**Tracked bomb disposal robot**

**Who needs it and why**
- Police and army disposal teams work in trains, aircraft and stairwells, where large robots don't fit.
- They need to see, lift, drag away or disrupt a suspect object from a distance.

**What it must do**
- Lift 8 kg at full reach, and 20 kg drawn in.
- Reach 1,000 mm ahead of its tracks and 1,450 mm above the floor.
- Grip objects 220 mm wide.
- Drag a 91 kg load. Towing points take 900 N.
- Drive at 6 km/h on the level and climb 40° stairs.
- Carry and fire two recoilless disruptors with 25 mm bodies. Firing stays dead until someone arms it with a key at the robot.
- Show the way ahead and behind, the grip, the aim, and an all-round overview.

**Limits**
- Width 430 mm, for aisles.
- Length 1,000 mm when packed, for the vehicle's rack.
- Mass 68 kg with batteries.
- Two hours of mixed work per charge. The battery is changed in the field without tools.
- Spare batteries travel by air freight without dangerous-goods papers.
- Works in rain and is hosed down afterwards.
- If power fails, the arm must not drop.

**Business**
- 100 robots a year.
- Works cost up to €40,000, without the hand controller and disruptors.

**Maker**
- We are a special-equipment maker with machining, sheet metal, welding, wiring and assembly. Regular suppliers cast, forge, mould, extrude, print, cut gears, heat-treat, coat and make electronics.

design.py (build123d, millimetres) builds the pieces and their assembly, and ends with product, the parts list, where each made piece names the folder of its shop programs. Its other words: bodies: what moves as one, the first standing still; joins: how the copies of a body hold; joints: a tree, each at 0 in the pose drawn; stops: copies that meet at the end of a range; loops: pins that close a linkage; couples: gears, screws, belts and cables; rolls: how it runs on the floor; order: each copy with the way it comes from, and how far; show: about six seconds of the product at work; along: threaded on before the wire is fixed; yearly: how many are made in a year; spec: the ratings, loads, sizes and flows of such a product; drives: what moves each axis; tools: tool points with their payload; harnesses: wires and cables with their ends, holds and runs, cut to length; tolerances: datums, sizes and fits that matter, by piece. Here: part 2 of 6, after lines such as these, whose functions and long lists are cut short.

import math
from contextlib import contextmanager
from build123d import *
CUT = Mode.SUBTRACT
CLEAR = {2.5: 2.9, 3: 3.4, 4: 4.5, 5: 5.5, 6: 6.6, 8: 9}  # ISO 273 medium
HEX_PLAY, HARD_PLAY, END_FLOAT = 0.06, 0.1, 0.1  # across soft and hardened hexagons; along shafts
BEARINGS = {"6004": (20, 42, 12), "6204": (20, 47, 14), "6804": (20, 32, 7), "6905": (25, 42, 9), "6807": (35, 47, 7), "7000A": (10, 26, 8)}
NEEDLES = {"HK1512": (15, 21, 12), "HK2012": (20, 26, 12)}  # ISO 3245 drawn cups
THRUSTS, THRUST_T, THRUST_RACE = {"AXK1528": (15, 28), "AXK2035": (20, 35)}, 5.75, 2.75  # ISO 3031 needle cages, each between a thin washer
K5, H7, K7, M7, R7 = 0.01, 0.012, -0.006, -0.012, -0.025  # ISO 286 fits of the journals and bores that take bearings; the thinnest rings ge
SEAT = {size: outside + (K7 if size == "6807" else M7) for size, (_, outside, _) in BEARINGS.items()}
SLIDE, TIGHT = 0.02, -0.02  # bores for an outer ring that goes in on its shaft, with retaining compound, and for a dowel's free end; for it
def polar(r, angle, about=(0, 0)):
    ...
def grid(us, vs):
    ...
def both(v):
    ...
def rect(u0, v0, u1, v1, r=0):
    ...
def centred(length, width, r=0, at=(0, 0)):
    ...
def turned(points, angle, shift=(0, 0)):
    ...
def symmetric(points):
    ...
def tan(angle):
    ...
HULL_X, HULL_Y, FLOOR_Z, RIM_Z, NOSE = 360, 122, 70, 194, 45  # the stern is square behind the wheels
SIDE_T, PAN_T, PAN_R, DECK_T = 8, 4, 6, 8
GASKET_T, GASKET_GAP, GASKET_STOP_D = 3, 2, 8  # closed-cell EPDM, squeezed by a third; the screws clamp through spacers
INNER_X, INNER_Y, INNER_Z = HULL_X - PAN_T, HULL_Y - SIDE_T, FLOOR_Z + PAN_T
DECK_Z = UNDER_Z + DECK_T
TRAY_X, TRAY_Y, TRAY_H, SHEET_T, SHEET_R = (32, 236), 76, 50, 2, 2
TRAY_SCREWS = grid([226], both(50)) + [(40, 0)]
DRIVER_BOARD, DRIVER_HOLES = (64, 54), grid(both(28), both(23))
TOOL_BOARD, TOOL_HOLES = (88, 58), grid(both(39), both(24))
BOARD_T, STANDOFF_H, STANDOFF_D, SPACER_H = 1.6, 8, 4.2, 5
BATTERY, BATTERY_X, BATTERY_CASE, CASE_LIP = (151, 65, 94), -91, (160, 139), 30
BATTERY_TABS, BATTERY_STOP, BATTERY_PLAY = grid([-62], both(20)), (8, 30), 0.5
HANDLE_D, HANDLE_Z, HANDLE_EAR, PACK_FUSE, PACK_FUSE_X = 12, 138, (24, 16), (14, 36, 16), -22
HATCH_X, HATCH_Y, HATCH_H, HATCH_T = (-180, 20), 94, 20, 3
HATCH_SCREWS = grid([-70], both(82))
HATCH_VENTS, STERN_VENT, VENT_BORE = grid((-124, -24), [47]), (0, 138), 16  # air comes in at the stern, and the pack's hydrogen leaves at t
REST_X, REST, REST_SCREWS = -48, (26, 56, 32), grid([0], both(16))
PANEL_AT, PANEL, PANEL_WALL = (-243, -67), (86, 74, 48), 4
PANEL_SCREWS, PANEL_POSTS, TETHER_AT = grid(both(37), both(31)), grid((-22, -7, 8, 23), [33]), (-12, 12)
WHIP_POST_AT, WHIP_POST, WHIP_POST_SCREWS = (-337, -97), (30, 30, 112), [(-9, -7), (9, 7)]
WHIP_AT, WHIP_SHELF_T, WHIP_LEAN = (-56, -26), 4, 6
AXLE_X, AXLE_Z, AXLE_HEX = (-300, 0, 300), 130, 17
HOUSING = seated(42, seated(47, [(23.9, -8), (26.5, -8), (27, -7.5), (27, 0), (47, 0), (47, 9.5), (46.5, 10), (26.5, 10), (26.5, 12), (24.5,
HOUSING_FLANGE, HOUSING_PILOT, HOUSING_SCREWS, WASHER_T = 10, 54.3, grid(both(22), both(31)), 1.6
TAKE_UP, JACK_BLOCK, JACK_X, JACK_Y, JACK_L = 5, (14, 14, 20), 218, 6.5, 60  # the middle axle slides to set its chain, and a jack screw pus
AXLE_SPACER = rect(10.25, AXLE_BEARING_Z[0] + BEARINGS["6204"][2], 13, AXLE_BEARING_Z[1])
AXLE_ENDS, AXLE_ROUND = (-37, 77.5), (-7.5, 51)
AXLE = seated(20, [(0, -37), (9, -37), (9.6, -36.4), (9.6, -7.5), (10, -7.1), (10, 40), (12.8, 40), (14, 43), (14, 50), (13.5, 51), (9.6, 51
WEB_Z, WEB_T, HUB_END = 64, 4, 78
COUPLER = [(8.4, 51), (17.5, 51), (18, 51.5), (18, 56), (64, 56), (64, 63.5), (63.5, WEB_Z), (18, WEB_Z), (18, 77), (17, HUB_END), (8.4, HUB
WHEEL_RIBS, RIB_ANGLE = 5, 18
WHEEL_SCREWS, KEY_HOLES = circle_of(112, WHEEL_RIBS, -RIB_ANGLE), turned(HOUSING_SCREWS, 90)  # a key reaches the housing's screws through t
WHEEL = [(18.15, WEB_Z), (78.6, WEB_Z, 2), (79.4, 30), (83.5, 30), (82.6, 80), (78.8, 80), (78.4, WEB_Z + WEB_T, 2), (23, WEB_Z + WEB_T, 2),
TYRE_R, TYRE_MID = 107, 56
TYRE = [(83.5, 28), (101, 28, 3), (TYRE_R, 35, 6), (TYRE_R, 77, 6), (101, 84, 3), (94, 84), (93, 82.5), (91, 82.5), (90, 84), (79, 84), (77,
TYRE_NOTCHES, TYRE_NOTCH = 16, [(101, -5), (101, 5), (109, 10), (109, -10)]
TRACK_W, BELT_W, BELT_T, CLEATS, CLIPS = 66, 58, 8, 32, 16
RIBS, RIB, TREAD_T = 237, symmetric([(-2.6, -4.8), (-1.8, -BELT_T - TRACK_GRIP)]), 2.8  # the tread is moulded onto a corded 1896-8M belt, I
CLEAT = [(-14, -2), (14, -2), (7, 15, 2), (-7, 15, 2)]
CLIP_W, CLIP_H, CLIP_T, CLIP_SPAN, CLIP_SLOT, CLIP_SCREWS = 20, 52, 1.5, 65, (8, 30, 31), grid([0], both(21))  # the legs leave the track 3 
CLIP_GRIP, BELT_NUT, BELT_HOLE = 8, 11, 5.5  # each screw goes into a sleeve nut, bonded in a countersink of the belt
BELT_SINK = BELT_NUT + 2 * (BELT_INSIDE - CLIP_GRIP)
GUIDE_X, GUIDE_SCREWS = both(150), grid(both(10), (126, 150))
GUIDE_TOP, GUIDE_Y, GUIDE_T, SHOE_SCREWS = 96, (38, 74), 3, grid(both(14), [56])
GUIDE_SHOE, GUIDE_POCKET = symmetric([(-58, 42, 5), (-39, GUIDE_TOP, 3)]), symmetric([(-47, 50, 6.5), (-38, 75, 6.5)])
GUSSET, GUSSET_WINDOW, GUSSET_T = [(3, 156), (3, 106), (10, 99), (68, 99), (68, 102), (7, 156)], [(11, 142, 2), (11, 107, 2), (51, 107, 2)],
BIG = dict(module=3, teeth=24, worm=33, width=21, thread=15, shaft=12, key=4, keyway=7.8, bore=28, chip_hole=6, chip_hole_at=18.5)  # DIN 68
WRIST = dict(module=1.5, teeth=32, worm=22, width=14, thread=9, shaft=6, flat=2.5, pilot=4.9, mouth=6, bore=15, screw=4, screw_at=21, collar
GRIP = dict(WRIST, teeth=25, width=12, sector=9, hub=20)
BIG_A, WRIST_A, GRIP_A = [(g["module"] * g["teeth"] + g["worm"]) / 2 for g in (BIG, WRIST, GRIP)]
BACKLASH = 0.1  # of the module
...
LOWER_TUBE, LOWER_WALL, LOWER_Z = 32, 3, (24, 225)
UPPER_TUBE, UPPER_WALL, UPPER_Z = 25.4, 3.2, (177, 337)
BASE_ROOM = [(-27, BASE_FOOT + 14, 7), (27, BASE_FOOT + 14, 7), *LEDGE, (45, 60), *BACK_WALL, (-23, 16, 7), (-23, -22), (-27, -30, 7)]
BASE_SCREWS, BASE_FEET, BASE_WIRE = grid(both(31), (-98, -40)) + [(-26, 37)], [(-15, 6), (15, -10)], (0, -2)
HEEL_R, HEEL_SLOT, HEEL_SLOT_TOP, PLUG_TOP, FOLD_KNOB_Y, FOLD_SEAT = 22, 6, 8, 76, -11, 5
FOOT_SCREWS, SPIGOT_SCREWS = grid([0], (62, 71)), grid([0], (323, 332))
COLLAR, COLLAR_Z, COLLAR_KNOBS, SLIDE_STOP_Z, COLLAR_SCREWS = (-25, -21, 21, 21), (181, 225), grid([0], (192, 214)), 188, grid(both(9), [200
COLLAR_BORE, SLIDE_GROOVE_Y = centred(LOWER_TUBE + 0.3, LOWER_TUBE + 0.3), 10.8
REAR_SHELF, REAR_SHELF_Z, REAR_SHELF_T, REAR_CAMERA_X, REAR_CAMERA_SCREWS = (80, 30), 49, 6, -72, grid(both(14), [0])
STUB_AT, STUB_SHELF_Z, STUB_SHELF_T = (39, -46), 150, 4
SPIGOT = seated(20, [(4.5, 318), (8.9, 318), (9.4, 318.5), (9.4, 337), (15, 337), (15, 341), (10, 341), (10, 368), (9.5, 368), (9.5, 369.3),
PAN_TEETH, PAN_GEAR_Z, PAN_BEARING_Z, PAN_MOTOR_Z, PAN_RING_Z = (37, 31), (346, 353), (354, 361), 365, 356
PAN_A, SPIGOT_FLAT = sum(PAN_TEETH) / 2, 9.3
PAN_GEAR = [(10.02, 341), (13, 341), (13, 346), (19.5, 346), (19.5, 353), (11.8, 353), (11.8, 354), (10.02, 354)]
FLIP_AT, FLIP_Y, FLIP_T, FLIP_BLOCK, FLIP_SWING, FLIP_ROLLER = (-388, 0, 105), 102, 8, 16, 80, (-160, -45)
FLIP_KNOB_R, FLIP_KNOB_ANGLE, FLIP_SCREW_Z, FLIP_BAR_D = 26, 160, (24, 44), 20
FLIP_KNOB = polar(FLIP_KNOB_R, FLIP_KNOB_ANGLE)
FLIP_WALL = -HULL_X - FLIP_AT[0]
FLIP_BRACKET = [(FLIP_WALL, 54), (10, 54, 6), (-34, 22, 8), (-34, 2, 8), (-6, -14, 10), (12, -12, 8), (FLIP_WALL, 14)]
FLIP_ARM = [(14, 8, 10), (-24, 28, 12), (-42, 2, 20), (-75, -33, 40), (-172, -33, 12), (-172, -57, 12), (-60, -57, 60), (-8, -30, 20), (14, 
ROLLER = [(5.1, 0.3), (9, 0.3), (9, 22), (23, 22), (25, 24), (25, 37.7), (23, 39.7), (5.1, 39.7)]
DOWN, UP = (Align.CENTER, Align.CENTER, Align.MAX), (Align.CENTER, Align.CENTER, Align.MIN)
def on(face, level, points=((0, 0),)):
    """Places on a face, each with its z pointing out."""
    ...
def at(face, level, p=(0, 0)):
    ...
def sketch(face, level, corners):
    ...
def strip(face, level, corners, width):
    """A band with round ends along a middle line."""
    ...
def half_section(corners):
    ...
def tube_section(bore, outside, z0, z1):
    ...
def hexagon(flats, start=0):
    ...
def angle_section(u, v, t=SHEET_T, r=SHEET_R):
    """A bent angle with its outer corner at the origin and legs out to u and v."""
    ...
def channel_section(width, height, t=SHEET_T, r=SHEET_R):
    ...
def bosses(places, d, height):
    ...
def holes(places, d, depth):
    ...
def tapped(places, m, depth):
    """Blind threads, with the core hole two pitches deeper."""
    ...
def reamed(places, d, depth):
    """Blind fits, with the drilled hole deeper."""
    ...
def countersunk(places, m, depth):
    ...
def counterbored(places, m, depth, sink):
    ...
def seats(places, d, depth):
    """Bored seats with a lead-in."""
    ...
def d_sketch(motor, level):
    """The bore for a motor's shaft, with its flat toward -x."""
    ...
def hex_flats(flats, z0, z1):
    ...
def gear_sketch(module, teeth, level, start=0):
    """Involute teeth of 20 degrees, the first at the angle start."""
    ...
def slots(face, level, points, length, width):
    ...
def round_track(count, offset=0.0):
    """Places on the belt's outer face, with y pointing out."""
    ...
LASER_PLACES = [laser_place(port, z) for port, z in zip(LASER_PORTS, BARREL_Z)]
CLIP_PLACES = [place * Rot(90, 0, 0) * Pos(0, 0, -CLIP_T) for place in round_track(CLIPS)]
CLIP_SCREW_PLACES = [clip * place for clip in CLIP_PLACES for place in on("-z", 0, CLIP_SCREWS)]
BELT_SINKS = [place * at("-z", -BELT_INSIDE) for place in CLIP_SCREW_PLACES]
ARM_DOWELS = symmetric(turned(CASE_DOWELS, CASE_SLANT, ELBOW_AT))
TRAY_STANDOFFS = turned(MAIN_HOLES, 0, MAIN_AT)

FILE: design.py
def make_electronics_tray():
    """Its flanges keep the wiring off the chains."""
    with BuildPart() as tray:
        extrude(sketch("+x", TRAY_X[0], channel_section(2 * TRAY_Y, TRAY_H)), TRAY_X[1] - TRAY_X[0])
        holes(on("+z", SHEET_T, TRAY_STANDOFFS), STANDOFF_D, SHEET_T)
        holes(on("+z", SHEET_T, TRAY_SCREWS), CLEAR[4], SHEET_T)
    return tray.part


def make_battery_case():
    length, width = BATTERY_CASE
    bend, height = SHEET_T + SHEET_R, DECK_Z - INNER_Z
    with BuildPart() as case:
        extrude(sketch("+x", 0, channel_section(width, height)), length / 2 - bend - 2, both=True)
        extrude(sketch("+y", 0, channel_section(length, CASE_LIP)), width / 2 - bend - 2, both=True)
        ear = symmetric([(-HANDLE_EAR[0] / 2, height), (-HANDLE_EAR[0] / 2, height + HANDLE_EAR[1], 8)])
        extrude([sketch("+y", y, ear) for y in (-width / 2, width / 2 - SHEET_T)], SHEET_T)
        holes(on("+y", width / 2, [(0, HANDLE_Z)]), CLEAR[5], width)
    return case.part


def make_battery_handle():
    half = BATTERY_CASE[1] / 2 - SHEET_T
    with BuildPart() as handle:
        Cylinder(HANDLE_D / 2, 2 * half)
        tapped(on("+z", half) + on("-z", -half), 5, 12)
    return handle.part


def make_battery_stop():
    """Three of them and the motor bed locate the pack's foot"""
    with BuildPart() as stop:
        Box(*BATTERY_STOP, SIDE_T, align=UP)
    return stop.part


def make_battery_hatch():
    x0, x1 = HATCH_X
    with BuildPart() as hatch:
        extrude(sketch("+z", 0, rect(x0, -HATCH_Y, x1, HATCH_Y, 8)), HATCH_H)
        chamfer(hatch.edges().group_by(Axis.Z)[-1], 1.5)
        extrude(sketch("+z", 0, rect(x0 + HATCH_T, HATCH_T - HATCH_Y, x1 - HATCH_T, HATCH_Y - HATCH_T, 5)), HATCH_H - HATCH_T, mode=CUT)
        with Locations(*grid([(x0 + x1) / 2], both(BATTERY_CASE[1] / 2 - 1))):  # ribs that hold the pack down
            Box(x1 - x0 - HATCH_T, 4, HATCH_H - 2, align=UP)
        extrude(sketch("+z", 0, centred(HANDLE_EAR[0] + 4, BATTERY_CASE[1] + 6, 0, (BATTERY_X, 0))), HATCH_H - HATCH_T, mode=CUT)  # room for the pack's handle
        with Locations((REST_X, 0)):
            Box(HATCH_T, 2 * HATCH_Y - HATCH_T, HATCH_H - 2, align=UP)
        bosses(on("+z", 0, HATCH_SCREWS + turned(REST_SCREWS, 0, (REST_X, 0))), 14, HATCH_H - 2)
        bosses(on("-z", 0, HATCH_SCREWS), 14, GASKET_GAP)
        holes(on("+z", HATCH_H, HATCH_SCREWS), CLEAR[5], HATCH_H + GASKET_GAP)
        holes(on("+z", HATCH_H, HATCH_VENTS), 22.4, HATCH_T)
        counterbored(on("-z", 0, turned(REST_SCREWS, 0, (REST_X, 0))), 5, HATCH_H, HATCH_H - 6)
    return hatch.part


def make_hatch_gasket():
    x0, x1 = HATCH_X
    with BuildPart() as gasket:
        extrude(sketch("+z", 0, rect(x0, -HATCH_Y, x1, HATCH_Y, 8)), GASKET_T)
        extrude(sketch("+z", 0, centred(BATTERY_CASE[0] + 2, BATTERY_CASE[1] + 2, 1, (BATTERY_X, 0))), GASKET_T, mode=CUT)
        extrude([sketch("+z", 0, centred(BATTERY_CASE[0] - 12, 6, 1, (BATTERY_X, y))) for y in both(BATTERY_CASE[1] / 2)], GASKET_T)  # these lie on the battery case
        extrude(sketch("+z", 0, centred(HANDLE_EAR[0] + 4, BATTERY_CASE[1] + 8, 1, (BATTERY_X, 0))), GASKET_T, mode=CUT)
        holes(on("+z", GASKET_T, HATCH_SCREWS), 14.2, GASKET_T)
    return gasket.part


def make_deck_seal():
    with BuildPart() as seal:
        extrude(sketch("+x", 0, rect(-HULL_Y - 4, -DECK_T, HULL_Y + 4, 0)), GASKET_T)
    return seal.part


def make_arm_rest():
    with BuildPart() as rest:
        extrude(sketch("+z", 0, centred(*REST[:2], 5)), REST[2])
        tapped(on("-z", 0, REST_SCREWS), 5, 12)
    return rest.part


def make_panel_box():
    length, width, height = PANEL
    with BuildPart() as box:
        extrude(sketch("+z", 0, centred(length, width, 4)), height)
        extrude(sketch("+z", 0, centred(length - 2 * PANEL_WALL, width - 2 * PANEL_WALL, 16)), height - PANEL_WALL, mode=CUT)
        tapped(on("-z", 0, PANEL_SCREWS), 4, 10)
        holes(on("-y", -width / 2, PANEL_POSTS), 8, PANEL_WALL + 1)
        holes(on("+z", height, [TETHER_AT]), 22.4, PANEL_WALL)
    return box.part


def make_antenna_post():
    with BuildPart() as post:
        extrude(sketch("+z", 0, centred(*WHIP_POST[:2])), WHIP_POST[2])
        holes(on("-z", 0), 13, WHIP_POST[2])
        tapped(on("-z", 0, WHIP_POST_SCREWS) + on("+z", WHIP_POST[2], WHIP_POST_SCREWS), 5, 11)
        holes(on("-x", -WHIP_POST[0] / 2, [(0, 40)]), 10, WHIP_POST[0] / 2)
    return post.part


def make_antenna_shelf():
    x, y = WHIP_AT
    with BuildPart() as shelf:
        extrude(sketch("+z", 0, [(15, 15, 2), (-15, 15, 8), (x - 15, y + 12, 10), (x - 15, y - 15, 12), (x + 14, y - 15, 12), (-12, -15, 10), (15, -15, 2)]), WHIP_SHELF_T)
        holes(on("+z", WHIP_SHELF_T, WHIP_POST_SCREWS), CLEAR[5], WHIP_SHELF_T)
        holes(on("+z", WHIP_SHELF_T, [WHIP_AT]), 10, WHIP_SHELF_T)
    return shelf.part


# ---------------------------------------------------------------- Running gear
def make_axle_housing():
    with BuildPart() as housing:
        revolve(half_section(HOUSING), Axis.Z)
        extrude(slots("+z", 0, HOUSING_SCREWS, CLEAR[6] + 2 * TAKE_UP, CLEAR[6]), HOUSING_FLANGE, mode=CUT)
    return housing.part


def make_axle():
    with BuildPart() as axle:
        revolve(half_section(AXLE), Axis.Z)
        hex_flats(AXLE_HEX, AXLE_ENDS[0], AXLE_ROUND[0])
        hex_flats(AXLE_HEX, AXLE_ROUND[1], AXLE_ENDS[1])
        tapped(on("-z", AXLE_ENDS[0]) + on("+z", AXLE_ENDS[1]), 8, 16)
    return axle.part


def make_axle_spacer():
    """It takes the sprocket screw's pull from one inner ring to the other"""
    with BuildPart() as spacer:
        revolve(half_section(AXLE_SPACER), Axis.Z)
    return spacer.part


def make_wheel_coupler():
    with BuildPart() as coupler:
        revolve(half_section(COUPLER), Axis.Z)
        extrude(sketch("+z", 0, hexagon(AXLE_HEX + HEX_PLAY)), HUB_END, mode=CUT)
        holes(on("+z", WEB_Z, WHEEL_SCREWS), 6, 8)
        holes(on("+z", WEB_Z, KEY_HOLES), 25, 8)
    return coupler.part


def make_wheel_centre():
    with BuildPart() as wheel:
        revolve(half_section(WHEEL), Axis.Z)
        rib = extrude(sketch("+x", 21, symmetric([(-1.2, 76.5), (-1.5, WEB_Z + 1)])), 59.5, mode=Mode.PRIVATE)
        with PolarLocations(0, WHEEL_RIBS, RIB_ANGLE):
            add(rib)
        holes(on("+z", WEB_Z + WEB_T, WHEEL_SCREWS), CLEAR[6], WEB_T)
        extrude(slots("+z", WEB_Z, KEY_HOLES, CLEAR[6], CLEAR[6] + 2 * TAKE_UP), WEB_T, taper=-2, mode=CUT)
    return wheel.part


def make_tyre():
    with BuildPart() as tyre:
        revolve(half_section(TYRE), Axis.Z)
    return tyre.part


def make_rear_tyre():
    with BuildPart() as tyre:
        revolve(half_section(TYRE), Axis.Z)
        extrude([sketch("+z", 0, turned(TYRE_NOTCH, (k + 0.5) * 360 / TYRE_NOTCHES)) for k in range(TYRE_NOTCHES)], 2 * TYRE_MID, mode=CUT)
    return tyre.part


def track_moulding():
    with BuildPart() as track:
        with BuildSketch():
            SlotCenterToCenter(2 * AXLE_X[2], 2 * (TYRE_R + BELT_T))
            with Locations(*round_track(CLEATS, 0.5)):
                add(sketch("+z", 0, CLEAT))
            SlotCenterToCenter(2 * AXLE_X[2], 2 * (TYRE_R + 3), mode=CUT)
        extrude(amount=TRACK_W / 2, both=True)
        with BuildSketch():  # the belt's bed
            SlotCenterToCenter(2 * AXLE_X[2], 2 * (TYRE_R + BELT_T - TREAD_T))
        extrude(amount=BELT_W / 2, both=True, mode=CUT)
        with Locations(*CLIP_PLACES), Locations(*grid([0], both(TRACK_W / 2))):  # notches for the clips' legs
            Box(CLIP_W + 1, TRACK_W - BELT_W, 3 * BELT_T, mode=CUT)
    return track.part


def drilled_for_clips(blank):
    with BuildPart() as belt:
        add(blank)
        holes(CLIP_SCREW_PLACES, BELT_HOLE, BELT_T + 3)
        with Locations(*BELT_SINKS), Locations((0, 0, 1)):
            Cone(1, BELT_SINK / 2 + 1, BELT_SINK / 2, align=DOWN, mode=CUT)
    return belt.part


def make_track():
    return drilled_for_clips(track_moulding())


def plain_belt():
    with BuildPart() as belt:
        with BuildSketch():
            SlotCenterToCenter(2 * AXLE_X[2], 2 * (TYRE_R + BELT_T - TREAD_T))
            SlotCenterToCenter(2 * AXLE_X[2], 2 * (TYRE_R + 3), mode=CUT)
            with Locations(*round_track(RIBS, 0.25)):
                add(sketch("+z", 0, RIB))
        extrude(amount=BELT_W / 2, both=True)
    return belt.part


def make_track_belt():
    return drilled_for_clips(plain_belt())


def make_track_clip():
    with BuildPart() as clip:
        extrude(sketch("+x", 0, channel_section(CLIP_SPAN, CLIP_H, CLIP_T, 2 * CLIP_T)), CLIP_W / 2, both=True)
        fillet(clip.edges().filter_by(Axis.Y).group_by(Axis.Z)[-1], 8)
        extrude(sketch("+y", 0, centred(*CLIP_SLOT[:2], CLIP_SLOT[0] / 2, (0, CLIP_SLOT[2]))), CLIP_SPAN, both=True, mode=CUT)
        holes(on("-z", 0, CLIP_SCREWS), CLEAR[4], CLIP_T)
    return clip.part


def make_track_guide():
    """It backs the track between two wheels on the edge of a stair."""
    y0, y1 = GUIDE_Y
    with BuildPart() as guide:
        extrude(sketch("+y", y0, GUIDE_SHOE), y1 - y0)
        extrude(sketch("+y", y0, GUIDE_POCKET), y1 - y0 - 6, mode=CUT)
        tapped(on("+z", GUIDE_TOP, SHOE_SCREWS), 6, 15)
    return guide.part


def make_guide_bracket():
    with BuildPart() as bracket:
        extrude(sketch("+x", 0, turned(angle_section(GUIDE_Y[1] - 4, 66, GUIDE_T, PAN_R), 0, (0, GUIDE_TOP))), 34, both=True)
        extrude(sketch("+y", 0, symmetric([(-34, GUIDE_TOP), (-34, GUIDE_TOP + 18), (-18, GUIDE_TOP + 66, 6)])), GUIDE_Y[1], mode=Mode.INTERSECT)
        holes(on("+y", GUIDE_T, GUIDE_SCREWS) + on("-z", GUIDE_TOP, SHOE_SCREWS), CLEAR[6], GUIDE_T)
    return bracket.part


def make_guide_gusset():
    with BuildPart() as gusset:
        extrude(sketch("+x", 0, GUSSET), GUSSET_T / 2, both=True)
        extrude(sketch("+x", 0, GUSSET_WINDOW), GUSSET_T, both=True, mode=CUT)
    return gusset.part


def make_flip_bracket():
    with BuildPart() as bracket:
        extrude(sketch("+y", 0, FLIP_BRACKET), FLIP_BLOCK / 2, both=True)
        holes(on("+y", FLIP_BLOCK / 2), 8, FLIP_BLOCK)
        with BuildSketch(*(Plane.XZ.offset(y) for y in both(FLIP_BLOCK / 2))):  # the freed knob runs in this groove, whose ends are the bar's stops
            SlotArc(Edge.make_circle(FLIP_KNOB_R, start_angle=FLIP_KNOB_ANGLE - FLIP_SWING, end_angle=FLIP_KNOB_ANGLE), 8.3)
        extrude(amount=2.5, both=True, mode=CUT)
        holes(on("+y", FLIP_BLOCK / 2, [FLIP_KNOB, polar(FLIP_KNOB_R, FLIP_KNOB_ANGLE - FLIP_SWING)]), 8.1, FLIP_BLOCK)
        tapped(on("+x", FLIP_WALL, grid([0], FLIP_SCREW_Z)), 6, 14)
    return bracket.part


def make_flip_arm():
    with BuildPart() as arm:
        extrude(sketch("+y", 0, FLIP_ARM), FLIP_T / 2, both=True)
        holes(on("+y", FLIP_T / 2, [FLIP_KNOB]), 8, FLIP_T)
        holes(on("+y", FLIP_T / 2), 10.2, FLIP_T)
        holes(on("+y", FLIP_T / 2, [FLIP_ROLLER]), 8.2, FLIP_T)
    return arm.part


def make_flip_bar():
    with BuildPart() as bar:
        Cylinder(FLIP_BAR_D / 2, 2 * FLIP_Y)
        tapped(on("+z", FLIP_Y) + on("-z", -FLIP_Y), 8, 15)
    return bar.part


def make_flip_roller():
    with BuildPart() as roller:
        revolve(half_section(ROLLER), Axis.Z)
    return roller.part


# ---------------------------------------------------------------- Worm gearboxes
def worm(section, gears):
    """One start, right hand, flanks of 20 degrees."""
    m, r = gears["module"], gears["worm"] / 2
    lead = math.pi * m
    turns = math.ceil((gears["thread"] + 1.2 * m) / lead)
    gap = lambda depth: lead / 4 - depth * tan(20)
    groove = [(r - 1.25 * m, -gap(1.25 * m)), (r + 1.2 * m, -gap(-1.2 * m)), (r + 1.2 * m, gap(-1.2 * m)), (r - 1.25 * m, gap(1.25 * m))]
    turn = Solid.sweep(half_section(groove), Edge.make_helix(lead, lead, r), is_frenet=True)
    with BuildPart() as shaft:
        revolve(half_section(section), Axis.Z)
        for k in range(-turns, turns):
            add(Pos(0, 0, k * lead) * turn, mode=CUT)
    return shaft.part


def make_large_worm():
    """The motor's key drives it. With the brake freed, a hexagon key in its nose winds the joint by hand."""
    nose, end, half = BIG_WORM[0][1], BIG_WORM[-1][1], (BIG["key"] + SLIDE) / 2
    with BuildPart() as shaft:
        add(worm(BIG_WORM, BIG))
        reamed(on("+z", end), BIG["shaft"] + SLIDE, BIG["bore"])
        holes(on("-x", 0, [(0, BIG["chip_hole_at"])]), BIG["chip_hole"], BIG["worm"])  # the keyway runs out into it, and its chips fall through
        extrude(sketch("+z", end, rect(0, -half, BIG["keyway"], half)), BIG["chip_hole_at"] - end, mode=CUT)
        extrude(sketch("+z", nose, hexagon(HAND_KEY + HARD_PLAY)), HAND_KEY_DEPTH, mode=CUT)
        holes(on("-z", nose), HAND_KEY, HAND_KEY_DEPTH + 4)
    return shaft.part


def make_small_worm():
    end = SMALL_WORM[-1][1]
    with BuildPart() as shaft:
        add(worm(SMALL_WORM, WRIST))
        holes(on("+z", end), WRIST["pilot"], 2 * WRIST["bore"])  # room for three times the broach's chips
        holes(on("+z", end), WRIST["shaft"] + 0.2, WRIST["mouth"])  # it leaves one and a half diameters to broach
        extrude(d_sketch(WRIST, end), -WRIST["bore"], mode=CUT)
        holes(on("-x", -WRIST["collar"], [(0, WRIST["screw_at"])]), WRIST["screw"], WRIST["collar"])
    return shaft.part


def hobbed_gap(gears, level):
    """What the hob sweeps out of a worm wheel between two teeth, so far from its middle plane."""
    m, r = gears["module"], gears["worm"] / 2
    pitch, reach = m * gears["teeth"] / 2, math.sqrt((r + 1.25 * m) ** 2 - level ** 2)
    root = pitch + r - reach

    def flank(radius, side):
        def swept(turn):
            x = pitch + r - radius * math.cos(turn)
            half = (math.pi / 4 + BACKLASH / 2) * m - (math.hypot(x, level) - r) * tan(20)
            return side * (turn - (radius * math.sin(turn) - m / 2 * math.atan2(level, x)) / pitch) + half / pitch
        return polar(radius, side * math.degrees(max(swept(math.acos(root / radius) * k / 20) for k in range(-20, 21))))

    radii = [root + m * k for k in (0.01, 0.2, 0.5, 1, 1.7, 2.8)]
    return sketch("+z", level, [flank(radius, -1) for radius in radii] + [flank(radius, 1) for radius in reversed(radii)])


def worm_wheel(gears, flats, gaps=None):
    """Aluminium bronze, throated and hobbed for its worm, which it touches along lines. A sector ends in its first and last gap."""
    m, width, r = gears["module"], gears["width"], gears["worm"] / 2
    pitch, angles = m * gears["teeth"] / 2, [(k + 0.5) * 360 / gears["teeth"] for k in gaps or range(gears["teeth"])]
    gap = loft([hobbed_gap(gears, (width + 0.4) * k / 4) for k in range(-2, 3)])
    with BuildPart() as wheel:
        Cylinder(pitch + 1.25 * m, width)
        Torus(pitch + r, r - m, mode=CUT)
        if gaps:
            with BuildSketch():
                Circle(gears["hub"] / 2)
                add(sketch("+z", 0, [(0, 0), *(polar(pitch + r, angle) for angle in angles)]))
            extrude(amount=width, both=True, mode=Mode.INTERSECT)
        for angle in angles:
            add(gap, rotation=(0, 0, angle), mode=CUT)
        extrude(sketch("+z", 0, hexagon(flats + HEX_PLAY)), width, both=True, mode=CUT)
    return wheel.part


def make_large_worm_wheel():
    return worm_wheel(BIG, SHAFT_HEX)


def make_wrist_worm_wheel():
    return worm_wheel(WRIST, WRIST_HEX)


def finger_sector(first_gap):
    """The teeth that the finger's swing uses; those of the two fingers stand half a pitch apart."""
    return worm_wheel(GRIP, GRIP_HEX, range(first_gap, first_gap + GRIP["sector"] + 1))


def make_first_finger_sector():
    return finger_sector(-7)


def make_second_finger_sector():
    return finger_sector(9)


def make_worm_case():
    with BuildPart() as case:
        extrude(sketch("+y", 0, [CASE_TOP[0], *CASE_NOSE, CASE_HEEL]), CASE_Y, both=True)
        seats(on("+y", CASE_Y), CASE_ROOM, 2 * CASE_Y - CASE_WALL)
        holes(on("+y", CASE_WALL - CASE_Y), BEARINGS["6905"][1] + SLIDE, 9)
        holes(on("-y", -CASE_Y), 36, CASE_WALL)
        mouth, shoulder = on("+x", CASE_END, [(0, -BIG_A)]), CASE_END - BIG_THRUST_S[0] + THRUST_T
        seats(mouth, CARRIER_D, CASE_END + BIG["thread"] + 1)
        holes(mouth, THRUST_BORE, shoulder)
        holes(on("-x", -CASE_R, [(0, -BIG_A)]), NEEDLES["HK1512"][1] + R7, CASE_R)
        reamed(on("+y", CASE_Y, CASE_DOWELS) + on("-y", -CASE_Y, CASE_DOWELS), 5 + TIGHT, 7.5)
        tapped(on("+x", CASE_END, turned(FLANGE_SCREWS, 0, (0, -BIG_A))), 4, 12)
        tapped(on("+y", CASE_Y, CASE_SCREWS) + on("-y", -CASE_Y, CASE_SCREWS), 5, 13)
        tapped(on("-z", CASE_HEEL[1], turned(BELLY_SCREWS, 0, (CASE_END, 0))), 3, 7)
        extrude(sketch("-y", -CASE_Y, rect(CASE_WIRE[0] - 7, CASE_WIRE[1] - 7, CASE_END + 10, CASE_WIRE[1] + 7, 7)), -8, mode=CUT)  # wire way
    return case.part


def make_worm_carrier():
    with BuildPart() as carrier:
        revolve(half_section(WORM_CARRIER), Axis.Z)
    return carrier.part


def make_case_cap():
    with BuildPart() as cap:
        revolve(half_section(CASE_CAP), Axis.Z)
    return cap.part

def make_joint_shaft():
    with BuildPart() as shaft:
        revolve(half_section(JOINT_SHAFT), Axis.Z)
        hex_flats(SHAFT_HEX, -CASE_WALL, CASE_WALL)
        hex_flats(SHAFT_END_HEX, FORK_Y, SHAFT_END)
        hex_flats(SHAFT_END_HEX, -SHAFT_END, -FORK_Y)
    return shaft.part


# ---------------------------------------------------------------- Turret and upper arm
def make_turret_ring():
    with BuildPart() as ring:
        revolve(half_section(TURRET_RING), Axis.Z)
        holes(on("-z", 0, SLEW_OUTER), CLEAR[5], SLEW_Z - DECK_Z)
    return ring.part


def make_turret_platter():
    (width, depth), y = BUS_GROOVE, FORK_Y + CHEEK_ROOM
    with BuildPart() as platter:
        revolve(half_section(PLATTER), Axis.Z)
        revolve(half_section(PLATTER_RECESS), Axis.Z, mode=CUT)
        split(bisect_by=Plane.XY, keep=Keep.BOTTOM)
        extrude([sketch("+z", 0, centred(*LUG, 1, lug)) for lug in LUGS], LUG_H)
        extrude(sketch("+z", 0, hexagon(SHAFT_END_HEX + HEX_PLAY, 30)), -30, mode=CUT)
        extrude(slots("+z", 0, [(0, BUS_Y / 2 + 2)], width, BUS_Y), -depth, mode=CUT)
        counterbored(on("+z", 0, SLEW_INNER), 5, 9, 5.2)
        tapped(on("+z", 0, HOOD_SCREWS), 3, 7)
        for points, d in ((CHEEK_SCREWS, 6), (CHEEK_DOWELS, 6 + TIGHT)):
            holes(on("+y", y, turned(points, 0, (0, -CHEEK_FOOT))), d, 2 * y)
    return platter.part


def make_cable_hood():
    """It is threaded on the arm bus and bedded in sealant; its stack keeps the bung above standing water."""
    with BuildPart() as hood:
        extrude(sketch("+z", 0, HOOD), HOOD_T)
        extrude(sketch("+z", 0, HOOD_STACK), HOOD_H)
        seats(on("+z", HOOD_H, [(0, BUS_Y)]), 13, HOOD_H)
        extrude(sketch("+x", 0, turned([(-12, 0), (0, 0), (0, 10), (-5, 10)], 0, (BUS_Y, 0))), BUS_GROOVE[0] / 2, both=True, mode=CUT)
        holes(on("+z", HOOD_T, HOOD_SCREWS), CLEAR[3], HOOD_T)
    return hood.part


def make_loom_guide():
    """It turns with a hollow shaft and leads the loom out sideways, so that the loom winds in a loop and doesn't twist in the bore."""
    (bore, outside), top = LOOM_GUIDE_D, LOOM_GUIDE[-1][1]
    with BuildPart() as guide:
        revolve(half_section(LOOM_GUIDE), Axis.Z)
        with BuildSketch(Plane.XY.offset(top)):
            Circle(outside / 2)
            Circle(bore / 2, mode=CUT)
        revolve(axis=Axis((LOOM_BEND, 0, top), (0, 1, 0)), revolution_arc=90)
        extrude(sketch("+z", top + LOOM_BEND - bore / 2 - 0.1, rect(LOOM_BEND - 2, -3, LOOM_BEND + LOOM_TONGUE, 3, 1)), -3)  # tongue for a cable tie
    return guide.part


def make_turret_cheek():
    with BuildPart() as cheek:
        extrude(sketch("+y", FORK_Y, CHEEK), CHEEK_T)
        extrude(sketch("+y", FORK_Y, CHEEK_POCKET), CHEEK_ROOM, mode=CUT)  # room for the wires' coil
        bosses(on("+y", FORK_Y), HUB_D, CHEEK_ROOM)
        extrude(sketch("+y", FORK_Y, hexagon(SHAFT_END_HEX + HEX_PLAY, 30)), CHEEK_T, mode=CUT)
        counterbored(on("+y", FORK_Y + CHEEK_T, CHEEK_SCREWS), 6, CHEEK_T, 6.2)
        holes(on("+y", FORK_Y + CHEEK_T, CHEEK_DOWELS), 6 + SLIDE, CHEEK_T)
        tapped(on("+y", FORK_Y + CHEEK_T, CHEEK_COVER_SCREWS), 3, 6)
    return cheek.part


def make_cheek_cover():
    with BuildPart() as cover:
        extrude(sketch("+y", 0, CHEEK), COVER_T)
        countersunk(on("+y", COVER_T, CHEEK_COVER_SCREWS), 3, COVER_T)
    return cover.part


def arm_plate(board):
    with BuildPart() as plate:
        extrude(sketch("+y", 0, ARM_PLATE), PLATE_T)
        holes(on("+y", PLATE_T, symmetric([ELBOW_AT])), 26, PLATE_T)
        holes(on("+y", PLATE_T, [(-ARM_WIRE[0], ARM_WIRE[1])]), BUSH_D + 0.1, PLATE_T)
        holes(on("+y", PLATE_T, ARM_DOWELS), 5 + SLIDE, PLATE_T)
        countersunk(on("+y", PLATE_T, ARM_SCREWS), 5, PLATE_T)
        countersunk(on("+y", PLATE_T, SPINE_SCREWS), 4, PLATE_T)
        holes(on("+y", PLATE_T, ARM_PLUGS), 5, PLATE_T)  # plugged threads for accessories
        if board:
            countersunk(on("+y", PLATE_T, turned(DRIVER_HOLES, 90, (0, ARM_BOARD_Z))), 3, PLATE_T)
        else:
            holes(on("+y", PLATE_T, BRAKE_PLUGS), 5, PLATE_T)  # plugged ways to the brakes' release screws
            extrude(sketch("+y", 0, ARM_WINDOW), PLATE_T, mode=CUT)
            holes(on("+y", PLATE_T, ARM_COVER_SCREWS), 3, PLATE_T)
    return plate.part


def make_left_arm_plate():
    return arm_plate(board=False)


def make_right_arm_plate():
    return arm_plate(board=True)


def make_arm_cover():
    """It is bedded in sealant."""
    with BuildPart() as cover:
        extrude(sketch("+y", 0, ARM_COVER), ARM_COVER_T)
        holes(on("+y", ARM_COVER_T, ARM_COVER_SCREWS), CLEAR[3], ARM_COVER_T)
        holes(on("+y", ARM_COVER_T, BRAKE_PLUGS[1:]), CLEAR[5], ARM_COVER_T)
    return cover.part


def make_arm_spine():
    with BuildPart() as spine:
        extrude(sketch("+y", 0, SPINE), CASE_Y, both=True)
        tapped(on("+y", CASE_Y, SPINE_SCREWS) + on("-y", -CASE_Y, SPINE_SCREWS), 4, 9)
    return spine.part


BELLY_PLACES = [end * Pos(ARM_HEEL[0], 0, ARM_HEEL[1]) * Rot(0, -CASE_SLANT, 0) * place for end in (Pos(), Rot(0, 0, 180)) for place in on("-z", -SHEET_T, BELLY_SCREWS)]


def make_arm_belly():
    tip = (BELLY_END, WAIST_UNDER + (BELLY_END - BELLY_KNEE) * tan(CASE_SLANT))
    knees = [(BELLY_KNEE, WAIST_UNDER, SHEET_R + SHEET_T), (BELLY_KNEE + SHEET_T * tan(CASE_SLANT / 2), WAIST_UNDER - SHEET_T, SHEET_R)]
    with BuildPart() as belly:
        extrude(sketch("+y", 0, symmetric([knees[0], tip, polar(SHEET_T, CASE_SLANT - 90, tip), knees[1]])), CASE_Y - 0.2, both=True)
        holes(BELLY_PLACES, CLEAR[3], SHEET_T)
    return belly.part


# ---------------------------------------------------------------- Forearm
def make_left_elbow_cheek():
    with BuildPart() as cheek:
        extrude(sketch("+y", FORK_Y, ELBOW_CHEEK), ELBOW_T)
        extrude(sketch("+y", FORK_Y, ELBOW_POCKET), ELBOW_ROOM, mode=CUT)  # room for the wires' coil
        bosses(on("+y", FORK_Y), HUB_D, ELBOW_ROOM)
        extrude(sketch("+y", FORK_Y, hexagon(SHAFT_END_HEX + HEX_PLAY, 30)), ELBOW_T, mode=CUT)
        counterbored(on("+y", FORK_Y + ELBOW_T, ELBOW_BOLTS), 6, ELBOW_T, 6.2)
        holes(on("+y", FORK_Y + ELBOW_T, ELBOW_DOWELS), 6 + SLIDE, ELBOW_T)
        holes(on("+y", FORK_Y + ELBOW_T, ELBOW_COVER_SCREWS), 3, ELBOW_T)
    return cheek.part


def make_right_elbow_cheek():
    with BuildPart() as cheek:
        mirror(make_left_elbow_cheek(), Plane.XZ)
    return cheek.part


def make_elbow_cover():
    with BuildPart() as cover:
        extrude(sketch("+y", 0, ELBOW_CHEEK), SHEET_T / 2, both=True)
        holes(on("+y", SHEET_T / 2, ELBOW_COVER_SCREWS), CLEAR[3], SHEET_T)
    return cover.part


def make_forearm_beam():
    x, (x0, x1, half, depth) = BEAM_BRANCH[0], BEAM_HOLLOW
    with BuildPart() as beam:
        extrude(sketch("+y", 0, BEAM), FORK_Y, both=True)
        extrude(sketch("+z", BEAM_TOP, [(90, 10), (90, -10), (x - 9, -10, 6), (x - 9, -40), (x + 9, -40), (x + 9, 10, 12)]), -BEAM_DUCT, mode=CUT)  # wire duct
        tapped(on("+y", FORK_Y, ELBOW_BOLTS) + on("-y", -FORK_Y, ELBOW_BOLTS), 6, 13)
        reamed(on("+y", FORK_Y, ELBOW_DOWELS + turned(WRIST_DOWELS, 0, WRIST_AT)) + on("-y", -FORK_Y, ELBOW_DOWELS), 6 + TIGHT, 12)
        extrude(sketch("+z", BEAM_TOP, rect(x0, -half, x1, half, 6.5)), -depth, mode=CUT)
        tapped(on("+y", FORK_Y, turned(WRIST_BOLTS, 0, WRIST_AT)), 8, 18)
        tapped(on("-y", -FORK_Y, TOOL_BOX_SCREWS), 5, 10)
        tapped(on("+z", BEAM_TOP, BEAM_COVER_SCREWS), 3, 7)
    return beam.part


def make_beam_cover():
    with BuildPart() as cover:
        extrude(sketch("+z", 0, rect(BEAM_COVER_X[0], -FORK_Y, BEAM_COVER_X[1], FORK_Y, 2)), SHEET_T)
        holes(on("+z", SHEET_T, BEAM_COVER_SCREWS), CLEAR[3], SHEET_T)
    return cover.part


def make_wrist_case():
    y, worm_axis = WRIST_T / 2, [(0, WRIST_A)]
    with BuildPart() as case:
        extrude(sketch("+y", 0, WRIST_CASE), y, both=True)
        for room in (WRIST_MOTOR_ROOM, WRIST_HOLLOW, centred(MOTOR_BLOCK[0] + 0.1, MOTOR_BLOCK[1] + 0.1, 3.05, MOTOR_BLOCK_AT)):
            extrude(sketch("+y", y, room), WRIST_FLOOR - WRIST_T, mode=CUT)
        seats(on("+y", y), WRIST_ROOM, WRIST_T - WRIST_WALL)
        holes(on("+y", WRIST_WALL - y), BEARINGS["6804"][1] + SLIDE, 7)
        holes(on("-y", -y), 28, WRIST_WALL)
        seats(on("+x", WRIST_NOSE, worm_axis), BEARINGS["7000A"][1] + SLIDE, WRIST_NOSE + SMALL_MOTOR_S - 6)
        tapped(on("+x", WRIST_NOSE, turned(NOSE_SCREWS, 0, worm_axis[0])), 3, 8)
        holes(on("+z", WRIST_CASE[0][1], [(-WRIST["screw_at"], 0)]), 6, 10)  # plugged way to the worm's set screw
        counterbored(on("+y", y, WRIST_BOLTS), 8, WRIST_T, 6)
        reamed(on("-y", -y, WRIST_DOWELS), 6 + SLIDE, 13)
        tapped(on("+y", y, WRIST_COVER_SCREWS), 4, 9)
        holes(on("-y", -y, [WRIST_GLAND]), 10, 3)
    return case.part


def make_wrist_motor_block():
    face, axis = MOTOR_BLOCK[0] - SMALL_MOTOR_S, (0, WRIST_A)
    with BuildPart() as block:
        extrude(sketch("+y", WRIST_T / 2, centred(*MOTOR_BLOCK, 3, MOTOR_BLOCK_AT)), WRIST_FLOOR + 0.1 - WRIST_T)
        tapped(on("+y", WRIST_T / 2, MOTOR_BLOCK_SCREWS), 3, 6)
        holes(on("+x", face, [axis]), 21, 3)
        holes(on("+x", face, [axis]), MOTOR_PILOT, MOTOR_BLOCK[0])
        holes(on("+x", face, turned(MOTOR_SCREWS, 0, axis)), CLEAR[2.5], MOTOR_BLOCK[0])
    return block.part


def make_wrist_cover():
    with BuildPart() as cover:
        extrude(sketch("+y", 0, WRIST_CASE), COVER_T)
        holes(on("+y", COVER_T), 21, COVER_T)
        holes(on("+y", COVER_T, WRIST_BOLTS), 15, COVER_T)
        countersunk(on("+y", COVER_T, WRIST_COVER_SCREWS), 4, COVER_T)
        countersunk(on("+y", COVER_T, MOTOR_BLOCK_SCREWS), 3, COVER_T)
    return cover.part


def make_wrist_cap():
    with BuildPart() as cap:
        revolve(half_section(WRIST_CAP), Axis.Z)
    return cap.part


def make_worm_cap():
    with BuildPart() as cap:
        extrude(sketch("+z", 0, centred(WRIST_T, 38, 3)), NOSE_CAP_T)
        revolve(half_section(tube_section(21, 25.8, -WRIST_NOSE - SMALL_WORM_BEARINGS[0], 0)), Axis.Z)
        holes(on("+z", NOSE_CAP_T, NOSE_SCREWS), CLEAR[3], NOSE_CAP_T)
    return cap.part


def make_wrist_shaft():
    with BuildPart() as shaft:
        revolve(half_section(WRIST_SHAFT), Axis.Z)
        hex_flats(WRIST_HEX, *both(WRIST_T / 2 - WRIST_WALL))
        hex_flats(WRIST_END_HEX, *WRIST_STUB)
        holes(on("-z", -WRIST_T / 2), 13, 8)  # for the loom guide
    return shaft.part


def make_tool_box():
    x0, z0, x1, z1 = TOOL_BOX
    floor = -FORK_Y - TOOL_FLOOR
    with BuildPart() as box:
        extrude(sketch("-y", -FORK_Y, rect(*TOOL_BOX, 4)), TOOL_BOX_H)
        extrude(sketch("-y", floor, rect(x0 + 4, z0 + 4, x1 - 4, z1 - 4, 15)), TOOL_BOX_H, mode=CUT)
        holes(on("-y", floor, TOOL_BOX_SCREWS), CLEAR[5], TOOL_FLOOR)
        holes(on("-y", floor, [BEAM_BRANCH]), 13, TOOL_FLOOR)
        holes(on("-y", floor, turned(TOOL_HOLES, 0, TOOL_BOARD_AT)), 3, TOOL_FLOOR)
        tapped(on("-y", TOOL_Y, TOOL_LID_SCREWS), 4, 9)
        holes(on("+x", x1, TOOL_GLANDS_FRONT) + on("-x", x0, TOOL_GLAND_REAR), 10, 5)
    return box.part


def make_tool_plate():
    x0, z0, x1, z1 = TOOL_BOX
    with BuildPart() as plate:
        extrude(sketch("-y", 0, [(x0, z0, 4), (CLAMP[2], z0, 4), (CLAMP[2], CLAMP[3] - 8, 4), (x1 + 8, CLAMP[3] - 8, 4), (x1, z1, 4), (x0, z1, 4)]), TOOL_PLATE_T)
        countersunk(on("-y", -TOOL_PLATE_T, TOOL_LID_SCREWS), 4, TOOL_PLATE_T)
        holes(on("+y", 0, CLAMP_SCREWS), CLEAR[6], TOOL_PLATE_T)
        holes(on("+y", 0, TOOL_POSTS), 8, TOOL_PLATE_T)
    return plate.part


def make_tool_clamp():
    x0, z0, x1, z1 = CLAMP
    with BuildPart() as clamp:
        extrude(sketch("+y", 0, [(x0, z0, 3), (x1, z0, 3), (x1, z1 - 14, 6), (x1 - 12, z1, 3), (x0, z1)]), CLAMP_T / 2, both=True)
        seats(on("+x", x1, grid([0], BARREL_Z)), BARREL_D + 0.1, x1 - x0)
        tapped(on("+y", CLAMP_T / 2, CLAMP_SCREWS), 6, 13)
        extrude(sketch("+y", CLAMP_T / 2, CLAMP_HOLLOW), 3 - CLAMP_T, mode=CUT)
        holes(on("-y", -CLAMP_T / 2, grid([(x0 + x1) / 2], BARREL_Z)), 6, CLAMP_T / 2)
        tapped(on("+z", z1, turned(SHELF_SCREWS, 0, (SIGHT_AT[0], 0))), 5, 11)
        reamed(on("+z", z1, turned(SHELF_DOWELS, 0, (SIGHT_AT[0], 0))), 5 + TIGHT, 7.5)
    return clamp.part


def make_sight_shelf():
    with BuildPart() as shelf:
        extrude(sketch("+z", 0, centred(SIGHT[0] + 4, SIGHT[1] + 4, 5)), COVER_T)
        holes(on("+z", COVER_T, SIGHT_SCREWS), CLEAR[4], COVER_T)
        holes(on("+z", COVER_T, SHELF_SCREWS), CLEAR[5], COVER_T)
        holes(on("+z", COVER_T, SHELF_DOWELS), 5 + SLIDE, COVER_T)
    return shelf.part


def make_sight_housing():
    length, width, height = SIGHT
    with BuildPart() as housing:
        extrude(sketch("+z", 0, centred(length, width, 4)), height)
        extrude(sketch("+z", 0, rect(4 - length / 2, 2 - width / 2, length / 2 - 7, width / 2 - 2, 20)), height - 2, mode=CUT)
        tapped(on("-z", 0, SIGHT_SCREWS), 4, 9)
        holes(on("+x", length / 2, SIGHT_PORTS), MODULE[0] + 0.1, 12)
        holes([place * Pos(0, 0, 1) for place in LASER_PLACES], MODULE[0] + 0.1, 13)
        holes(on("-x", -length / 2, [(20, 34)]), 10, 5)
    return housing.part


# ---------------------------------------------------------------- Claw
def make_claw_body():
    side = CLAW_W - COVER_T
    with BuildPart() as body:
        extrude(sketch("+y", -CLAW_W, CLAW_BODY), CLAW_W + side)
        extrude(sketch("+y", CLAW_FLOOR, CLAW_POCKET), 2 * CLAW_W, mode=CUT)
        extrude(sketch("+y", CLAW_FLOOR, CLAW_POCKET[:2] + [(27, v, r) for _, v, r in CLAW_POCKET[1::-1]]), -10, mode=CUT)
        extrude(sketch("+y", CLAW_FLOOR, hexagon(WRIST_END_HEX + HEX_PLAY, 30)), -CLAW_W, mode=CUT)
        holes(on("+x", BODY_END), 32, 21)
        holes(on("+x", BODY_END, [(0, ROLL_A)]), 26.6, 21)
        holes(on("+x", BODY_END, ROLL_SCREWS), 4, 21)
        tapped(on("+y", side, CLAW_COVER_SCREWS + CLAW_CAMERA_SCREWS), 3, 7)
        holes(on("-y", -CLAW_W, RING_BLOCK_SCREWS), 3, CLAW_W + CLAW_FLOOR)
        holes(on("-x", CLAW_UNDER, [((CLAW_FLOOR - CLAW_W) / 2, 0)]), 6, -CLAW_UNDER)
    return body.part


def make_claw_cover():
    with BuildPart() as cover:
        extrude(sketch("+y", 0, CLAW_BODY), -COVER_T)
        holes(on("+y", 0, CLAW_COVER_SCREWS + CLAW_CAMERA_SCREWS), CLEAR[3], COVER_T)
        holes(on("+y", 0, [CLAW_GLAND]), 10, COVER_T)
    return cover.part


def make_roll_plate():
    thickness = PLATE_END - BODY_END
    with BuildPart() as plate:
        extrude(sketch("+x", BODY_END, rect(-CLAW_W, CLAW_UNDER, CLAW_W, CLAW_TOP, 2)), thickness)
        seats(on("+x", PLATE_END), SEAT["6807"], 7 + END_FLOAT)
        holes(on("+x", PLATE_END), 43, thickness)
        holes(on("+x", PLATE_END, [(0, ROLL_A)]), MOTOR_PILOT, thickness)
        counterbored(on("+x", PLATE_END, turned(MOTOR_SCREWS, 0, (0, ROLL_A))), 2.5, thickness, 4)
        holes(on("+x", PLATE_END, ROLL_SCREWS), CLEAR[4], thickness)
    return plate.part


def make_roll_case():
    thickness = ROLL_END - PLATE_END
    with BuildPart() as case:
        extrude(sketch("+x", PLATE_END, rect(-CLAW_W, CLAW_UNDER, CLAW_W, CLAW_TOP, 2)), thickness)
        holes(on("-x", PLATE_END), 50, ROLL_BEARING_X[1] - PLATE_END)
        holes(on("-x", PLATE_END, [(0, ROLL_A)]), 22, 11)
        holes(on("-x", ROLL_BEARING_X[1]), SEAT["6807"], 7)
        holes(on("+x", ROLL_END), 42, thickness)
        holes(on("-z", CLAW_UNDER, [(ROLL_SET_X, 0)]), 6, 8)  # plugged way to the gear's set screw
        counterbored(on("+x", ROLL_END, ROLL_SCREWS), 4, thickness, 5)
    return case.part


def make_roll_spindle():
    with BuildPart() as spindle:
        revolve(half_section(SPINDLE), Axis.Z)
        tapped(on("+z", PALM_X[0], PALM_SCREWS), 5, 9)
        holes(on("+z", PALM_X[0], MOTOR_SCREWS), CLEAR[2.5], 14)
        extrude(sketch("-y", -SPINDLE_FLAT, centred(20, 9, 0, (0, ROLL_SET_X))), 2, mode=CUT)  # flat for the gear's set screw
    return spindle.part


def spur_gear(section, teeth, span, screw, screw_z):
    """Module 1, with a set screw opposite the first tooth."""
    with BuildPart() as gear:
        revolve(half_section(section), Axis.Z)
        holes(on("+z", span[1]), teeth + 4, span[1] - span[0])
        extrude(gear_sketch(1, teeth, span[0]), span[1] - span[0])
        holes(on("+z", span[1]), 2 * section[0][0], span[1] - span[0])
        holes(on("+x", 0, [(0, screw_z)]), screw, teeth)
    return gear.part


def pinion_section(teeth, span):
    return [p[:2] for p in tube_section(6.02, teeth + 2, *span)]


def make_roll_gear():
    return spur_gear(ROLL_GEAR, ROLL_TEETH[0], ROLL_GEAR_X, 4, ROLL_SET_X)


def make_roll_pinion():
    x0, x1 = ROLL_GEAR_X
    with BuildPart() as pinion:
        extrude(gear_sketch(1, ROLL_TEETH[1], x0), x1 - x0)
        extrude(d_sketch(WRIST, x0), x1 - x0, mode=CUT)
    return pinion.part


def make_slip_ring_sleeve():
    with BuildPart() as sleeve:
        revolve(half_section(RING_SLEEVE), Axis.Z)
        extrude(sketch("+y", 0, centred(14, 18, 4, (0, 44))), 20, both=True, mode=CUT)  # windows to the leads
    return sleeve.part


def make_slip_ring_block():
    with BuildPart() as block:
        extrude(sketch("+x", 17, rect(CLAW_FLOOR, -15, 9, 15, 1)), 8)
        holes(on("+x", 25), RING_D + 0.1, 8)
        holes(on("+y", 9, RING_BLOCK_SCREWS), CLEAR[3], 9 - CLAW_FLOOR)
    return block.part


def make_palm():
    x0, x1 = PALM_X
    pivots, links = [[(x, side * z) for side in both(1)] for x, z in (OUTER_PIVOT, INNER_PIVOT)]
    with BuildPart() as palm:
        extrude(sketch("+y", 0, PALM), PALM_Y, both=True)
        for z in both(PALM_CORE + 30):  # slots for the worm wheels
            extrude(sketch("+x", x0 + PALM_WEB, centred(2 * PALM_SLOT, 60, PALM_SLOT, (0, z))), x1 - x0, mode=CUT)
        extrude(sketch("+z", 0, centred(41, 2 * PALM_SLOT, PALM_SLOT, (OUTER_PIVOT[0], 0))), PALM_CORE + PALM_SLOT, both=True, mode=CUT)
        seats(on("-x", x0), BEARINGS["7000A"][1] + SLIDE, OUTER_PIVOT[0] - SMALL_WORM_BEARINGS[0] - x0)
        holes(on("-x", x0), 20, x1 - x0 - 3)
        countersunk(on("+x", x0 + PALM_WEB, PALM_SCREWS), 5, PALM_WEB)
        holes(on("+y", PALM_Y, pivots), FINGER_SEATS[0], PALM_Y)
        holes(on("-y", -PALM_Y, pivots), FINGER_SEATS[1], PALM_Y)
        holes(on("+y", PALM_Y, links) + on("-y", -PALM_Y, links), 4, 10)
    return palm.part


def make_finger_axle():
    with BuildPart() as axle:
        revolve(half_section(FINGER_AXLE), Axis.Z)
        hex_flats(GRIP_HEX, *both(GRIP["width"] / 2))
        hex_flats(FINGER_HEX, PALM_Y + LINK_GAP, FINGER_END)
        hex_flats(FINGER_HEX, -FINGER_END, -PALM_Y - LINK_GAP)
        tapped(on("+z", FINGER_END) + on("-z", -FINGER_END), 4, 9)
    return axle.part


def make_outer_link():
    with BuildPart() as link:
        extrude(strip("+y", 0, OUTER_LINK, LINK_W), LINK_T / 2, both=True)
        bosses(on("+y", -LINK_T / 2), 17, LINK_T)
        extrude(sketch("+y", 0, hexagon(FINGER_HEX + HEX_PLAY, 30)), LINK_T, both=True, mode=CUT)
        holes(on("+y", LINK_T / 2, [CHORD]), 5.1, LINK_T)
        holes(on("+y", LINK_T / 2, link_holes(OUTER_LINK)), 3.5, LINK_T)
    return link.part


def make_inner_link():
    with BuildPart() as link:
        extrude(strip("+y", 0, INNER_LINK, LINK_W), LINK_T / 2, both=True)
        holes(on("+y", LINK_T / 2, [(0, 0), CHORD]), 5.1, LINK_T)
        holes(on("+y", LINK_T / 2, link_holes(INNER_LINK)), 3.5, LINK_T)
    return link.part


def link_holes(line):
    """A row of holes down the long leg."""
    slope = math.degrees(math.atan2(line[-2][1] - CHORD[1], line[-2][0] - CHORD[0]))
    return [polar(s, slope, CHORD) for s in range(20, 100, 20)]


def make_finger_tip():
    with BuildPart() as tip:
        extrude(sketch("+y", 0, TIP[:1] + TIP_VEE + TIP[1:]), PALM_Y, both=True)
        tapped(on("+y", PALM_Y, TIP_PIVOTS) + on("-y", -PALM_Y, TIP_PIVOTS), 4, 7)
    return tip.part


def make_finger_pad():
    seat = [(PAD_X, TIP[0][1]), *TIP_VEE, TIP[1]]
    with BuildPart() as pad:
        extrude(sketch("+y", 0, seat + turned(seat[::-1], 0, (0, -PAD_T))), PALM_Y - 1, both=True)
    return pad.part


# ---------------------------------------------------------------- Mast and camera head
BASE_OUTLINE = symmetric([(-BASE_X, BASE_TOP, 4), (-BASE_X, BASE_FOOT)])


def make_mast_base():
    with BuildPart() as base:
        extrude(sketch("-y", BASE_GAP, BASE_OUTLINE), 2 * BASE_GAP + BASE_CHEEK)
        extrude(sketch("+y", 0, BASE_ROOM), BASE_GAP, both=True, mode=CUT)  # its back wall and its ledge stop the mast
        holes(on("+y", -BASE_GAP), 10.1, BASE_CHEEK)
        tapped(on("+y", BASE_GAP, BASE_SCREWS), 4, 10)
        holes(on("-z", BASE_FOOT, BASE_FEET), 8, 14)
        holes(on("-z", BASE_FOOT, [BASE_WIRE]), 13, 14)
        holes(on("-x", -BASE_X, [(FOLD_KNOB_Y, 0)]), 6, 12)
    return base.part


def make_mast_cheek():
    with BuildPart() as cheek:
        extrude(sketch("+y", 0, BASE_OUTLINE), BASE_CHEEK)
        holes(on("+y", BASE_CHEEK), 10.1, BASE_CHEEK)
        countersunk(on("+y", BASE_CHEEK, BASE_SCREWS), 4, BASE_CHEEK)
    return cheek.part


def make_mast_foot():
    half, plug = LOWER_TUBE / 2, LOWER_TUBE - 2 * LOWER_WALL - 0.3
    with BuildPart() as foot:
        bosses(on("+y", -half), 2 * HEEL_R, LOWER_TUBE)
        extrude(sketch("+y", 0, symmetric([(-half, LOWER_Z[0]), (-half, 20), (-20, 6)])), half, both=True)
        extrude(sketch("+z", LOWER_Z[0], centred(plug, plug, 2)), PLUG_TOP - LOWER_Z[0])
        extrude(sketch("-z", HEEL_SLOT_TOP, centred(60, 2 * HEEL_SLOT)), 40, mode=CUT)  # the wires cross the hinge in this slot
        holes(on("+z", PLUG_TOP), 11, PLUG_TOP)
        holes(on("+y", half), 8, LOWER_TUBE)
        holes(on("-x", -half, FOOT_SCREWS), 4, half)
        holes([Rot(0, -angle, 0) * at("-x", -HEEL_R, (FOLD_KNOB_Y, 0)) for angle in (MAST_LEAN, MAST_FOLD)], 6.2, FOLD_SEAT)  # the knob screws down into these, with the mast up or folded
    return foot.part


def make_lower_mast_tube():
    with BuildPart() as tube:
        with BuildSketch(Plane.XY.offset(LOWER_Z[0])):
            Rectangle(LOWER_TUBE, LOWER_TUBE)
            offset(amount=-LOWER_WALL, mode=CUT)
        extrude(amount=LOWER_Z[1] - LOWER_Z[0])
        holes(on("-x", -LOWER_TUBE / 2, FOOT_SCREWS), CLEAR[4], LOWER_WALL)
        holes(on("-x", -LOWER_TUBE / 2, COLLAR_KNOBS), CLEAR[5], LOWER_WALL)
        holes(on("+y", LOWER_TUBE / 2, [(0, SLIDE_STOP_Z)]), 3, LOWER_WALL)
    return tube.part


def make_upper_mast_tube():
    with BuildPart() as tube:
        with BuildSketch(Plane.XY.offset(UPPER_Z[0])):
            Rectangle(UPPER_TUBE, UPPER_TUBE)
            offset(amount=-UPPER_WALL, mode=CUT)
        extrude(amount=UPPER_Z[1] - UPPER_Z[0])
        extrude(sketch("+y", SLIDE_GROOVE_Y, centred(4.2, MAST_SLIDE + 3, 2.1, (0, SLIDE_STOP_Z + MAST_SLIDE / 2))), UPPER_WALL, mode=CUT)  # the stop screw's groove
        holes(on("+x", UPPER_TUBE / 2, SPIGOT_SCREWS), CLEAR[4], UPPER_WALL)
    return tube.part


def make_mast_collar():
    with BuildPart() as collar:
        extrude(sketch("+z", COLLAR_Z[0], rect(*COLLAR, 3)), COLLAR_Z[1] - COLLAR_Z[0])
        extrude(sketch("+z", 0, COLLAR_BORE), COLLAR_Z[1], mode=CUT)
        holes(on("-x", COLLAR[0], COLLAR_KNOBS), 5, 10)
        holes(on("+y", COLLAR[3], [(0, SLIDE_STOP_Z)]), CLEAR[3], 6)
        holes(on("-y", COLLAR[1], COLLAR_SCREWS), 4, 6)
    return collar.part

def make_rear_camera_bracket():
    (length, height), t = REAR_SHELF, REAR_SHELF_T
    with BuildPart() as bracket:
        extrude(sketch("+y", 0, [(0, 0), (0, height), (t, height), (t, t), (length, t), (length, 0)]), LOWER_TUBE / 2, both=True)
        holes(on("-x", 0, turned(FOOT_SCREWS, 0, (0, -REAR_SHELF_Z))) + on("-z", 0, turned(REAR_CAMERA_SCREWS, 0, (-REAR_CAMERA_X - LOWER_TUBE / 2, 0))), CLEAR[4], t)
    return bracket.part


def make_antenna_bracket():
    with BuildPart() as bracket:
        extrude(sketch("+x", -16, turned(angle_section(-40, 58, STUB_SHELF_T, STUB_SHELF_T), 0, (COLLAR[1], STUB_SHELF_Z))), 70)
        extrude(sketch("-y", 0, [(16, STUB_SHELF_Z + 60), (16, STUB_SHELF_Z + 22, 8), (60, STUB_SHELF_Z + 22), (60, STUB_SHELF_Z + 60)]), 30, mode=CUT)
        holes(on("+y", COLLAR[1], COLLAR_SCREWS), CLEAR[4], STUB_SHELF_T)
        holes(on("-z", STUB_SHELF_Z, [STUB_AT]), 10.3, STUB_SHELF_T)
    return bracket.part


def make_pan_spigot():
    with BuildPart() as spigot:
        revolve(half_section(SPIGOT), Axis.Z)
        holes(on("-x", 0, SPIGOT_SCREWS), 4, 12)
        extrude(sketch("+y", SPIGOT_FLAT, centred(14, 7, 0, (0, sum(PAN_GEAR_Z) / 2))), 2, mode=CUT)  # flat for the gear's set screw
    return spigot.part


def make_pan_gear():
    return spur_gear(PAN_GEAR, PAN_TEETH[0], PAN_GEAR_Z, 3, sum(PAN_GEAR_Z) / 2)


def make_pan_pinion():
    return spur_gear(pinion_section(PAN_TEETH[1], PAN_GEAR_Z), PAN_TEETH[1], PAN_GEAR_Z, 3, sum(PAN_GEAR_Z) / 2)
